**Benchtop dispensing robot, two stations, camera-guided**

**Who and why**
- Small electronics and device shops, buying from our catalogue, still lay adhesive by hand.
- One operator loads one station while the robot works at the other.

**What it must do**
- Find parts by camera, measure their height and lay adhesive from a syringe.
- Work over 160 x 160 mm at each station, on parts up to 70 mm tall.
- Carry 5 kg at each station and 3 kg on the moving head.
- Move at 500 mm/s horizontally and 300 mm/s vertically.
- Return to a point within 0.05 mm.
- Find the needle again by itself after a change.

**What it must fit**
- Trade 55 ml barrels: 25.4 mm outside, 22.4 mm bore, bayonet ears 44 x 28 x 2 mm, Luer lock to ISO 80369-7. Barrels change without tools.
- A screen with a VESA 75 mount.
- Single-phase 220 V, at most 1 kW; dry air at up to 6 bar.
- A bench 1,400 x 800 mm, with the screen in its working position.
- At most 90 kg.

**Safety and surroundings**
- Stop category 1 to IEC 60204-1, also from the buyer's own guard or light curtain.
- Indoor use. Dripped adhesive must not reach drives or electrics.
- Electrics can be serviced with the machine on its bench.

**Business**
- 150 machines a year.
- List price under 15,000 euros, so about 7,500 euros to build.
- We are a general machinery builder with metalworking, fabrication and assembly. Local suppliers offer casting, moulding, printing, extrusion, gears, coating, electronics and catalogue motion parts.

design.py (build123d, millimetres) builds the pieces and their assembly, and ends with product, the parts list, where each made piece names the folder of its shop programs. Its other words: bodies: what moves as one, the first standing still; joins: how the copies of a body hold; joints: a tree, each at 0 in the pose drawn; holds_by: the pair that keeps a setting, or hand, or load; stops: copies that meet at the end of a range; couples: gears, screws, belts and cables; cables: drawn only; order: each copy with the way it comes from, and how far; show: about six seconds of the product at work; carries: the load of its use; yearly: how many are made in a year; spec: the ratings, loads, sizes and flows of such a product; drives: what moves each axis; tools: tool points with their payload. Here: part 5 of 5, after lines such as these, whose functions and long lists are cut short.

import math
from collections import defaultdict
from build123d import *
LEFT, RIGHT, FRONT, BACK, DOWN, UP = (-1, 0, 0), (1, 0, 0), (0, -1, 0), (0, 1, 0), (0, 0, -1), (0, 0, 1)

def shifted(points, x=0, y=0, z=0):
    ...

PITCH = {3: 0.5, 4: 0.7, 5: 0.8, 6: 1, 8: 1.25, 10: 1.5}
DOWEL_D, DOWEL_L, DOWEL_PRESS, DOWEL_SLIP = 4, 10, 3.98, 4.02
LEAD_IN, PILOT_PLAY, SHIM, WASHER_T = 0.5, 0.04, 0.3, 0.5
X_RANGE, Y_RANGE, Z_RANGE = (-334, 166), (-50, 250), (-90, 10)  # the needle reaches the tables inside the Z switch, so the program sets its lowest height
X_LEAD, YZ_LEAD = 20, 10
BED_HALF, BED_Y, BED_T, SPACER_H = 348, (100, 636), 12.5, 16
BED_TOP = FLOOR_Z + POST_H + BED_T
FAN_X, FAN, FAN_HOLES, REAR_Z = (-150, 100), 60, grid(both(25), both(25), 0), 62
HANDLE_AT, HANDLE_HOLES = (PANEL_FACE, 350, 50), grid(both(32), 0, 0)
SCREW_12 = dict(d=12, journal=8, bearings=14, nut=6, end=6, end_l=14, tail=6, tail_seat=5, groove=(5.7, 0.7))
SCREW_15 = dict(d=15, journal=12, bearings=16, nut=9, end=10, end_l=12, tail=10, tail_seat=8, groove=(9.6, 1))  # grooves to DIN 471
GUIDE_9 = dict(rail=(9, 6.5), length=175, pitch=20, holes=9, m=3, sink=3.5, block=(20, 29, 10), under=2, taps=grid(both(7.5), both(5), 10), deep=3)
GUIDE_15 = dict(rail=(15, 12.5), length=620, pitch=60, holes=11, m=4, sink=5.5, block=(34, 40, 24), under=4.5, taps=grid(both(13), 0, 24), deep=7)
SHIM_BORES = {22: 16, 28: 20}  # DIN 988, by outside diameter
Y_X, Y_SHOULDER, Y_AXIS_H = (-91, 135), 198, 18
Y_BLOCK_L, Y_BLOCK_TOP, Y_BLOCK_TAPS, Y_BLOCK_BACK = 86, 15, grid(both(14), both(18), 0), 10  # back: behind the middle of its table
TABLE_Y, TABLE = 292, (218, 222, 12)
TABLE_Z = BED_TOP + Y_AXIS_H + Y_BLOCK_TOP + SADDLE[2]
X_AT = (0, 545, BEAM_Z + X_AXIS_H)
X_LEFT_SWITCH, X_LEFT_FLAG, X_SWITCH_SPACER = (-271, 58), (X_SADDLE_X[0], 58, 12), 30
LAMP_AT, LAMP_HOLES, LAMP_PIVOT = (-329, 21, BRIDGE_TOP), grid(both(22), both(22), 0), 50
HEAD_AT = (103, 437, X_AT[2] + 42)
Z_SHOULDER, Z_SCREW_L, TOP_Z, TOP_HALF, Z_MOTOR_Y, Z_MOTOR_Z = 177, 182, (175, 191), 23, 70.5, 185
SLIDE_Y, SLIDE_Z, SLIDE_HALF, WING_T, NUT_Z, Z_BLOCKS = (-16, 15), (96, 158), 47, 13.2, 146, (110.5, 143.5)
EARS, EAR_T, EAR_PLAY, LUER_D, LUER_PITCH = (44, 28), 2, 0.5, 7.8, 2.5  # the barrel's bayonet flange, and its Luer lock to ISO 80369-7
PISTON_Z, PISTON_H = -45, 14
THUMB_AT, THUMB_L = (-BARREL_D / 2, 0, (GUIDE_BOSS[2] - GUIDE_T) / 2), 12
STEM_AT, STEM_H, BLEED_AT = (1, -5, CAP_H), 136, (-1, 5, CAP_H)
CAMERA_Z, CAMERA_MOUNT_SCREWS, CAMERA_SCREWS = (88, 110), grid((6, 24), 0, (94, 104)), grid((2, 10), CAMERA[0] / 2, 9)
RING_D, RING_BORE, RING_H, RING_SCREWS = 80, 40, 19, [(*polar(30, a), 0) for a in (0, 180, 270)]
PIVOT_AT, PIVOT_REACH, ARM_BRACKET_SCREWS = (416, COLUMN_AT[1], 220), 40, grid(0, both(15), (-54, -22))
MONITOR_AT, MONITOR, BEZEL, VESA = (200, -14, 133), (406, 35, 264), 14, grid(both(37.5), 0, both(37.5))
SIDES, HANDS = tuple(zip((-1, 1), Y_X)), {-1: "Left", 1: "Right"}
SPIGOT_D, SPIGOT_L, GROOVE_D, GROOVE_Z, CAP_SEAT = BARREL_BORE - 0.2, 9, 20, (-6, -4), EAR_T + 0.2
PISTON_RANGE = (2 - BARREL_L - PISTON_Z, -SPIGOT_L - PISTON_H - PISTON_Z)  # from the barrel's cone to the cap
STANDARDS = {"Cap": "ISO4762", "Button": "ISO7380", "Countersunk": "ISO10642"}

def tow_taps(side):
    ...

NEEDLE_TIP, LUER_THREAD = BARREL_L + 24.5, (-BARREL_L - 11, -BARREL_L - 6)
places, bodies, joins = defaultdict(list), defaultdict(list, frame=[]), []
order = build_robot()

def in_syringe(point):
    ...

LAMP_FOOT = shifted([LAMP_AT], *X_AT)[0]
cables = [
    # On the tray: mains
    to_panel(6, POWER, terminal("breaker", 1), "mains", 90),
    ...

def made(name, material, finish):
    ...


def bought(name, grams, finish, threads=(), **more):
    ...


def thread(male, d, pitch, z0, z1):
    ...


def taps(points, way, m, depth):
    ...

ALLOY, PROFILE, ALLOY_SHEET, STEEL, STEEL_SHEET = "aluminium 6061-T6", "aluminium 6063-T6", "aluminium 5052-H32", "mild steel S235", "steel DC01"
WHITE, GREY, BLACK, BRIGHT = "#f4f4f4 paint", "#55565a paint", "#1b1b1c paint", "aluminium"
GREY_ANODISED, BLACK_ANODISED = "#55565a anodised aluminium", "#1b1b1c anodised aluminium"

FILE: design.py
MADE = [
    (STEEL, GREY, ["Chassis post", "Cross tube", "Side tube"]),
    (STEEL_SHEET, WHITE, ["Base pan", "Front panel", "Rear panel", "Service hatch", "Button plate", "Left deck", "Middle deck", "Right deck", "Bridge cover", "Left end cover",
                          "Right end cover", "Cable shelf"]),
    (STEEL_SHEET, BLACK, ["X chain tray", "Chain arm"]),
    (STEEL_SHEET, "zinc steel", ["Switch flag", "Long switch flag", "Bearing retainer", "X bearing retainer"]),
    ("galvanised steel DX51D", "zinc steel", ["Electrical tray", "Plug panel"]),
    (ALLOY_SHEET, WHITE, ["Head cover", "Head rear cover", "Z shield"]),
    (ALLOY_SHEET, GREY_ANODISED, ["Light bracket"]),
    (ALLOY_SHEET, BLACK_ANODISED, ["Fitting plate"]),
    (PROFILE, BRIGHT, ["X beam", "X cover", "Tray runner"]),
    (PROFILE, WHITE, ["Cable duct"]),
    (PROFILE, BLACK_ANODISED, ["Y cover"]),
    (ALLOY, GREY_ANODISED, ["Left column", "Right column", "Left column cap", "Right column cap", "Knee", "Camera bracket"]),
    (ALLOY, BLACK_ANODISED, ["Left table", "Right table", "Y motor housing", "Y end block", "Y saddle"]),
    (ALLOY, BRIGHT, ["Bed", "Sensor rail", "X motor housing", "X end block", "X saddle", "Switch cradle", "Head bracket", "Z back plate", "Z top plate", "Z foot block",
                     "Z slide", "Valve spacer", "Tool plate", "Syringe collar", "Syringe guide", "Syringe cap", "Probe arm", "Tie block"]),
    ("PA12", "black plastic", ["Y motor hood"]),
    ("acetal (POM)", "white plastic", ["Calibration disc"]),
    ("FR4", "green plastic", ["Terminal board"]),
]
Y_UNIT = "ball screw slide, steel channel rail 60 wide with nut block, screw 12 x 10"
X_SCREW, Z_SCREW = "ball screw 15 x 20 with flange nut, ends machined", "ball screw 12 x 10 with flange nut, ends machined"
X_MOTOR = "AC servo motor 220 V 200 W 0.64 N m 3000 rpm, 17 bit encoder"
Y_MOTOR = "AC servo motor 220 V 100 W 0.32 N m 3000 rpm, 17 bit encoder"
Z_MOTOR = Y_MOTOR + ", spring-applied brake 24 V"
X_CHAIN_SET, Y_CHAIN_SET = "cable chain 9 x 34, radius 36, with separators and both end brackets", "cable chain 9 x 19, radius 31.5, with both end brackets"
LAMP, ARM, DISPLAY = "LED signal lamp 24 V 2 W on folding foot", "monitor arm with torque hinge, VESA 75", "LCD monitor 17 inch 24 V 20 W"
# These sizes clamp less than one diameter somewhere, so all of them are bought with a polyamide locking patch.
# It needs no cure, bears refitting, and leaves the opposite flanks bare for the covers' earth.
PATCHED = {f"{kind} screw {size}": " with thread lock patch to DIN 267-28" for kind, sizes in
           (("Button", "M3x6 M3x8 M3x10 M4x6 M4x8 M5x12"), ("Countersunk", "M5x12"), ("Cap", "M4x8 M6x20 M8x20 M8x25")) for size in sizes.split()}
BOUGHT = {
    "Dowel": {"bought": f"ISO2338 {DOWEL_D}x{DOWEL_L}"},
    "Clinch nut M3": {"bought": "CLINCH M3"},
    "Clinch nut M4": {"bought": "CLINCH M4"},
    "Board standoff": {"bought": "STANDOFF M3x10"},
    "Earth stud": {"bought": "STUD M4x12"},
    "Earth nut": {"bought": "ISO4032 M4"},
    "Chain stud": {"bought": "STUD M3x6"},
    "Cradle stud": {"bought": "STUD M3x10"},
    "Washer": {"bought": "ISO7089 M4"},
    "Nylon insert nut": {"bought": "ISO10511 M4"},
    **{f"Shim {d}": {"bought": f"shim ring DIN 988 {bore} x {d} x {SHIM}", "finish": "steel"} for d, bore in SHIM_BORES.items()},
    "Nut M3": {"bought": "ISO4032 M3"},
    "Toothed washer": bought("toothed lock washer DIN 6798 for M4", 0.2, "steel"),
    **{f"Circlip {d}": {"bought": f"circlip DIN {din} size {d}", "finish": "blackened steel", "material": "spring steel", "flexible": True}
       for din, d in ((471, 6), (471, 10), (472, 22), (472, 28))},
    "Deck cable bush": bought("push-in cable grommet for hole 10", 0.2, "white rubber", material="rubber EPDM"),
    "Duct cable bush": bought("push-in cable grommet for hole 16", 0.4, "white rubber", material="rubber EPDM"),
    "Cap O ring": {"bought": "ORING 20x1.5", "material": "rubber FKM"},
    "Disc O ring": {"bought": "ORING 35x1.5", "material": "rubber FKM"},
    **{f"Bearing {number} {ring} ring": {"bought": f"BEARING {number}"} for number in ("686", "6000") for ring in ("inner", "outer")},
    **{f"Bearing {number} {ring} ring": bought(f"angular-contact ball bearing {number}, 30 degrees, sealed, matched for back-to-back pairs", grams, "steel")
       for number, masses in (("708A", (4, 8)), ("7001A", (7, 14))) for ring, grams in zip(("inner", "outer"), masses)},
    **{name: {"bought": f"{STANDARDS[name.split()[0]]} {name.split()[-1]}{PATCHED.get(name, '')}", "finish": "blackened steel" if name.startswith("Cap") else "stainless steel"}
       for name in places if " screw M" in name},
    "Slot grommet": {"bought": "oblong blind grommet 10 x 36", "finish": "black rubber", "material": "rubber EPDM"},
    "Cable gland": bought("split cable gland M16x1.5 with two-hole insert", 6, "white plastic", thread(True, 16, 1.5, 0, -8)),
    "Gland nut": bought("lock nut M16x1.5", 4, "brass", thread(False, 16, 1.5, 0, 4)),
    "Panel nut M8": bought("panel nut M8x0.75", 0.6, "steel", thread(False, 8, 0.75, 0, 2)),
    "Panel nut M16": bought("panel nut M16x1", 3, "steel", thread(False, 16, 1, 0, 3)),
    "Panel nut M22": bought("panel nut M22x1", 6, "steel", thread(False, 22, 1, 0, 4)),
    "Deck spacer": bought("hexagon spacer M3 x 16, male and female", 3, "brass", thread(True, 3, 0.5, 0, -6) + thread(False, 3, 0.5, SPACER_H, SPACER_H - 8)),
    "Switch spacer": bought("hexagon spacer M3 x 30, male and female", 6, "brass", thread(True, 3, 0.5, 0, -6) + thread(False, 3, 0.5, X_SWITCH_SPACER, X_SWITCH_SPACER - 8)),
    "Foot": bought("machine foot 40 x 10 with M10 stud", 45, "black rubber", thread(True, 10, 1.5, 0, -20)),
    "Buffer": bought("polyurethane buffer 8 x 11, 90 Shore A, with M3 stud", 1, "black rubber", thread(True, 3, 0.5, 0, -5)),
    "Y rail": bought(Y_UNIT, 2200, "blackened steel"),
    "Y block": bought(Y_UNIT, 550, "blackened steel", taps(shifted(Y_BLOCK_TAPS, z=Y_BLOCK_TOP), DOWN, 5, 8)),
    "Y ball screw": bought(Y_UNIT, 350, "steel", thread(True, 8, 1, 13, 21)),
    "X ball screw": bought(X_SCREW, 810, "steel", thread(True, 12, 1, 15, 26)),
    "X ball nut": bought(X_SCREW, 260, "steel"),
    "Z ball screw": bought(Z_SCREW, 165, "steel", thread(True, 8, 1, 13, 21)),
    "Z ball nut": bought(Z_SCREW, 130, "steel"),
    "Lock nut M8": bought("bearing lock nut M8x1 with set screw", 4, "blackened steel", thread(False, 8, 1, 0, SCREW_12["nut"])),
    "Lock nut M12": bought("bearing lock nut M12x1 with set screw", 9, "blackened steel", thread(False, 12, 1, 0, SCREW_15["nut"])),
    "X rail": bought("profile rail 15 x 620", 770, "steel"),
    "X guide block": bought("ball guide block size 15, short, with wipers", 90, "steel", taps(GUIDE_15["taps"], DOWN, 4, GUIDE_15["deep"])),
    "Z rail": bought("profile rail 9 x 175", 66, "steel"),
    "Z guide block": bought("ball guide block size 9 with wipers", 16, "steel", taps(GUIDE_9["taps"], DOWN, 3, GUIDE_9["deep"])),
    "X motor stator": bought(X_MOTOR, 650, BLACK),
    "X motor rotor": bought(X_MOTOR, 220, "steel"),
    "Y motor stator": bought(Y_MOTOR, 330, BLACK),
    "Y motor rotor": bought(Y_MOTOR, 90, "steel"),
    "Z motor stator": bought(Z_MOTOR, 590, BLACK),
    "Z motor rotor": bought(Z_MOTOR, 110, "steel"),
    "X coupling": bought("disc coupling 30 x 32 with clamp hubs, bores 14 and 10", 50, BRIGHT),
    "Y coupling": bought("disc coupling 20 x 24 with clamp hubs, bores 8 and 6", 18, BRIGHT),
    "Screw pulley": bought("timing pulley 3GT 20 teeth with clamp hub, bore 6", 12, BRIGHT),
    "Motor pulley": bought("timing pulley 3GT 20 teeth with clamp hub, bore 8", 11, BRIGHT),
    "Z belt": bought("timing belt 3GT 201 x 6, glass cord", 3, "black rubber", material="rubber"),
    "Limit switch": bought("flat inductive proximity sensor 24 V, normally closed", 15, "#dcdcdc plastic"),
    "Y cable chain": bought(Y_CHAIN_SET, 35, "black plastic", material="PA6"),
    "Chain anchor": bought(Y_CHAIN_SET, 3, "black plastic"),
    **{f"{hand} chain tow": bought(Y_CHAIN_SET, 5, "black plastic", taps(tow_taps(side), DOWN, 3, 6)) for side, hand in HANDS.items()},
    "X cable chain": bought(X_CHAIN_SET, 65, "black plastic", material="PA6"),
    "X chain end": bought(X_CHAIN_SET, 3, "black plastic"),
    "Servo drive": bought("servo drive 220 V for motors to 200 W, EtherCAT, with two-channel STO, quick-stop input and brake output", 800, "#2a2b2e plastic"),
    "Computer": bought("fanless industrial computer 24 V 40 W, with a PoE port to IEEE 802.3af", 1600, BRIGHT),
    "Motion controller": bought("four-axis motion controller 24 V 8 W, EtherCAT", 450, "#3c4a5c paint"),
    "Power supply": bought("enclosed power supply 220 V to 24 V 150 W", 500, BRIGHT),
    "Mains filter": bought("mains filter 250 V 10 A", 200, "steel"),
    "Air filter": bought("compressed air filter 5 micron with clear bowl, drain, bracket and shut-off valve", 220, "#c8c8c8 plastic"),
    "Vacuum ejector": bought("panel vacuum ejector with needle valve, 0 to 10 kPa", 45, BRIGHT, thread(True, 16, 1, 0, -12)),
    "Tray connector": bought("modular panel connector 250 V 10 A, six keyed power, signal and data modules, with latched plug", 60, "#8a8d90 plastic"),
    "Tray handle": bought("bow handle, 64 mm centres, M4", 25, BRIGHT, taps(HANDLE_HOLES, UP, 4, 10)),
    "Earth bar": bought("earth bar with eight screw terminals", 70, "brass"),
    "Mounting rail": bought("DIN rail 35 x 7.5 x 210", 68, "zinc steel"),
    "Contactor": bought("contactor 9 A, coil 24 V, with mirror contact and rail clip", 200, "#b8b8b8 plastic"),
    "Safety relay": bought("two-channel safety relay 24 V with monitored reset, immediate and delayed contacts, and rail clip", 280, "#e8c020 plastic"),
    "Circuit breaker": bought("two-pole circuit breaker 6 A with rail clip", 220, "white plastic"),
    "Mains inlet": bought("mains inlet IEC C14 with switch and fuse 250 V 10 A", 40, "black plastic"),
    "Fan": bought("fan 60 x 20 24 V 2 W with threaded inserts", 50, "black plastic", taps(FAN_HOLES, UP, 4, 10)),
    "Fan filter": bought("fan guard 60 with filter mat", 10, "black plastic"),
    "Air inlet": bought("bulkhead push-in elbow for 6 mm tube, with two 4 mm outlets", 30, "steel", thread(True, 16, 1, 0, -12)),
    "Network socket": bought("bulkhead Ethernet socket M12", 20, "steel", thread(True, 16, 1, 0, -12)),
    "Guard socket": bought("bulkhead socket M12, 8 pins, with bridging plug", 30, "steel", thread(True, 16, 1, 0, -12)),
    "USB socket": bought("bulkhead USB socket, type A", 15, "steel", thread(True, 16, 1, 0, -12)),
    "Push button": bought("metal push button 16 mm 24 V with light ring", 20, "#77776a paint", thread(True, 16, 1, 0, -14)),
    "Start button": bought("flush push button 16 mm 24 V", 12, "white plastic", thread(True, 16, 1, 0, -14)),
    "Stop button": bought("emergency stop button 22 mm, two normally closed contacts", 50, "#e5200f plastic", thread(True, 22, 1, 0, -14)),
    "Air regulator": bought("panel pressure regulator 0 to 0.6 MPa with knob", 90, "#5c5d61 plastic", thread(True, 22, 1, 0, -14)),
    "Pressure switch": bought("digital pressure switch 24 V 30 x 30, snap-in", 40, "#4a4a4c plastic"),
    "Solenoid valve": bought("3/2 solenoid valve 24 V 2 W for pressure and vacuum, with quick exhaust", 70, "#e4e4e4 plastic"),
    "Head terminals": bought("terminal block 12 way with plug", 25, "#3f8f4f plastic"),
    "Air fitting": bought("bulkhead push-in fitting for 4 mm tube", 6, "steel", thread(True, 8, 0.75, 0, -8)),
    "Small plug": bought("push-pull panel socket with plug, 9 mm", 14, "steel", thread(True, 8, 0.75, 0, -8)),
    "Large plug": bought("push-pull panel socket with plug, 15 mm", 35, "steel", thread(True, 16, 1, 0, -8)),
    "Sensor connector": bought("push-pull connector with strain relief, M6 tail", 25, "steel", thread(True, 6, 1, 0, -8)),
    "Air stem": bought("air stem with quick coupler, M8 with sealing face", 70, "steel", thread(True, 8, 1.25, 0, -10)),
    "Bleed valve": bought("bleed valve M5 with sealing face", 8, "steel", thread(True, 5, 0.8, 0, -5)),
    "Syringe": bought("dispensing syringe barrel 55 ml with bayonet ears and Luer lock, light-tight", 18, "#38383a plastic",
                      thread(False, LUER_D, LUER_PITCH, *LUER_THREAD), material="PP"),
    "Piston": bought("wiper piston for 30 and 55 ml barrels", 2, "white plastic", material="HDPE"),
    "Needle": bought("dispensing needle 18 gauge, Luer lock hub", 1, "steel", thread(True, LUER_D, LUER_PITCH, *LUER_THREAD)),
    "Thumb screw": bought(f"knurled thumb screw M4 x {THUMB_L} with nylon tip", 4, "stainless steel", thread(True, 4, PITCH[4], 1, THUMB_L)),
    "Height sensor": bought("laser height sensor 24 V", 45, BRIGHT),
    "Touch pad": bought("needle touch sensor 24 V", 25, "black plastic"),
    "Camera": bought("industrial camera 29 x 29, C-mount, GigE with power over Ethernet", 80, "#3d3d3f paint", taps(CAMERA_SCREWS, FRONT, 3, 5) + thread(False, 25.4, 0.794, 0, 4.5)),
    "Lens": bought("lens 25 mm, C-mount", 70, "#333335 paint", thread(True, 25.4, 0.794, 0, 4)),
    "Ring light": bought("LED ring light 24 V 4 W", 120, "#2c2c2e paint", taps(RING_SCREWS, DOWN, 3, 6)),
    "Lamp foot": bought(LAMP, 50, "white plastic"),
    "Lamp body": bought(LAMP, 70, "white plastic"),
    "Lamp core": bought(LAMP, 25, "#5fdc32 plastic"),
    "Lamp dome": bought(LAMP, 20, "clear"),
    "Arm bracket": bought(ARM, 260, BRIGHT),
    "Monitor arm": bought(ARM, 640, "#303032 paint"),
    "Monitor": bought(DISPLAY, 1900, "#2b2b2c plastic", taps(VESA, FRONT, 4, 8)),
    "Screen": bought(DISPLAY, 700, "#0a8fd0 plastic"),
}


def slide(name, on, moves, point, axis, travel, **more):
    return {"name": name, "type": "slide", "on": on, "moves": moves, "at": point, "axis": axis, "range": travel, **more}


def stop(joint, end, moving, buffer):
    return {"joint": joint, "at": end, "between": [moving, f"Buffer-{buffer}"]}


def spindle(name, on, point, axis):
    return {"name": name, "type": "hinge", "on": on, "moves": name, "at": point, "axis": axis}


def ball_screw(axis, lead, screw, nut):
    return {"follows": f"{axis} screw", "drive": axis, "ratio": -360 / lead, "between": [screw, nut], "unit": True}


def drive(axis, motor, n, torque, lead, speed):
    """Thrust from the motor's rated torque through a ball screw of 90% efficiency."""
    thrust = int(2 * math.pi * torque * 0.9 / (lead / 1000))
    return {"joint": axis, "by": [f"{motor} stator-{n}", f"{motor} rotor-{n}"], "rated": thrust, "peak": 3 * thrust, "speed": speed, "brake": axis == "Z"}


product = {
    "name": "Benchtop twin-table vision dispensing robot",
    "yearly": 150,
    "pieces": {**dict(made(name, material, finish) for material, finish, names in MADE for name in names), **BOUGHT},
    "bodies": dict(bodies),
    "joins": joins,
    "joints": [
        slide("X", "frame", "head", (HEAD_AT[0], *X_AT[1:]), RIGHT, X_RANGE),
        slide("Z", "head", "tool", shifted([HEAD_AT], z=NUT_Z)[0], UP, Z_RANGE),
        *[slide(f"Y{n}", "frame", f"table {n}", (x, TABLE_Y + Y_BLOCK_BACK, BED_TOP + Y_AXIS_H), BACK, Y_RANGE) for n, x in enumerate(Y_X, 1)],
        slide("piston", "tool", "piston", in_syringe((0, 0, PISTON_Z)), UP, PISTON_RANGE, holds_by=["Piston-1", "Syringe-1"]),
        spindle("X screw", "frame", X_AT, RIGHT),
        spindle("Z screw", "head", HEAD_AT, UP),
        spindle("Z rotor", "head", shifted([HEAD_AT], 0, Z_MOTOR_Y, Z_MOTOR_Z)[0], UP),
        *[spindle(f"Y{n} screw", "frame", (x, Y_SHOULDER, BED_TOP + Y_AXIS_H), BACK) for n, x in enumerate(Y_X, 1)],
        {"name": "monitor swivel", "type": "hinge", "on": "frame", "moves": "monitor", "at": PIVOT_AT, "axis": UP, "range": [-40, 90], "holds_by": ["Arm bracket-1", "Monitor arm-1"]},
        {"name": "lamp fold", "type": "hinge", "on": "frame", "moves": "lamp", "at": shifted([LAMP_FOOT], z=LAMP_PIVOT)[0], "axis": BACK, "range": [-90, 90],
         "holds_by": ["Lamp foot-1", "Lamp body-1"]},
    ],
    "couples": [
        ball_screw("X", X_LEAD, "X ball screw-1", "X ball nut-1"),
        ball_screw("Z", YZ_LEAD, "Z ball screw-1", "Z ball nut-1"),
        *[ball_screw(f"Y{n}", YZ_LEAD, f"Y ball screw-{n}", f"Y block-{n}") for n in (1, 2)],
        {"follows": "Z rotor", "drive": "Z screw", "between": ["Motor pulley-1", "Screw pulley-1"], "belt": "Z belt-1"},
    ],
    "drives": [drive("X", "X motor", 1, 0.64, X_LEAD, 500), drive("Z", "Z motor", 1, 0.32, YZ_LEAD, 300), *[drive(f"Y{n}", "Y motor", n, 0.32, YZ_LEAD, 500) for n in (1, 2)]],
    "tools": [{"on": "Needle-1", "at": in_syringe((0, 0, -NEEDLE_TIP)), "payload_kg": 3},
              *[{"on": name, "at": (x, TABLE_Y, TABLE_Z + TABLE[2]), "payload_kg": 5} for name, x in zip(("Left table-1", "Right table-1"), Y_X)]],
    "stops": [
        *[stop(f"Y{n}", end, f"Y block-{n}", 2 * n - 1 + k) for n in (1, 2) for k, end in enumerate(Y_RANGE)],
        stop("X", X_RANGE[1], "X ball nut-1", 5), stop("X", X_RANGE[0], "X saddle-1", 6),
        stop("Z", Z_RANGE[0], "Z slide-1", 7), stop("Z", Z_RANGE[1], "Z ball nut-1", 8),
        *[{"joint": "piston", "at": end, "between": ["Piston-1", name]} for end, name in zip(PISTON_RANGE, ("Syringe-1", "Syringe cap-1"))],
    ],
    "cables": cables,
    "order": order,
    "show": [
        {"move": {"X": -325, "Y1": 20, "Y2": -40, "Z": 4}, "seconds": 1},
        {"light": True, "move": {"X": -240, "Z": -76}, "seconds": 0.5},
        {"move": {"Y1": 170}, "seconds": 0.5, "steady": True},
        {"move": {"X": -110}, "seconds": 0.5, "steady": True},
        {"move": {"Y1": 20}, "seconds": 0.5, "steady": True},
        {"move": {"X": -240}, "seconds": 0.5, "steady": True},
        {"move": {"Z": -20}, "seconds": 0.3},
        {"move": {"X": 120, "Y1": -40, "Y2": 170}, "seconds": 1.2},
        {"move": {"Z": -76}, "seconds": 0.3},
        {"move": {"X": -10, "Y2": 20}, "seconds": 0.6, "steady": True},
        {"move": {"X": 0, "Y1": 0, "Y2": 0, "Z": 0}, "seconds": 0.5},
    ],
    "carries": [{"on": ["Left table-1"], "newtons": 50}, {"on": ["Right table-1"], "newtons": 50}, {"on": ["Tool plate-1"], "newtons": 30}],
    "spec": {"grams": 72000,
             "volts": 220, "watts": 1000, "mates": [["Monitor arm-1", "VESA 75"]],
             "flows": [{"of": "air", "bar": 6, "in": in_syringe(shifted([STEM_AT], z=STEM_H - 10)[0]), "out": in_syringe((0, 0, -2 * SPIGOT_L)), "bore": 2.5},
                       {"of": "adhesive", "bar": 6, "in": in_syringe((0, 0, PISTON_Z - 20)), "out": in_syringe((0, 0, 8 - NEEDLE_TIP)), "bore": 0.8}]},
}
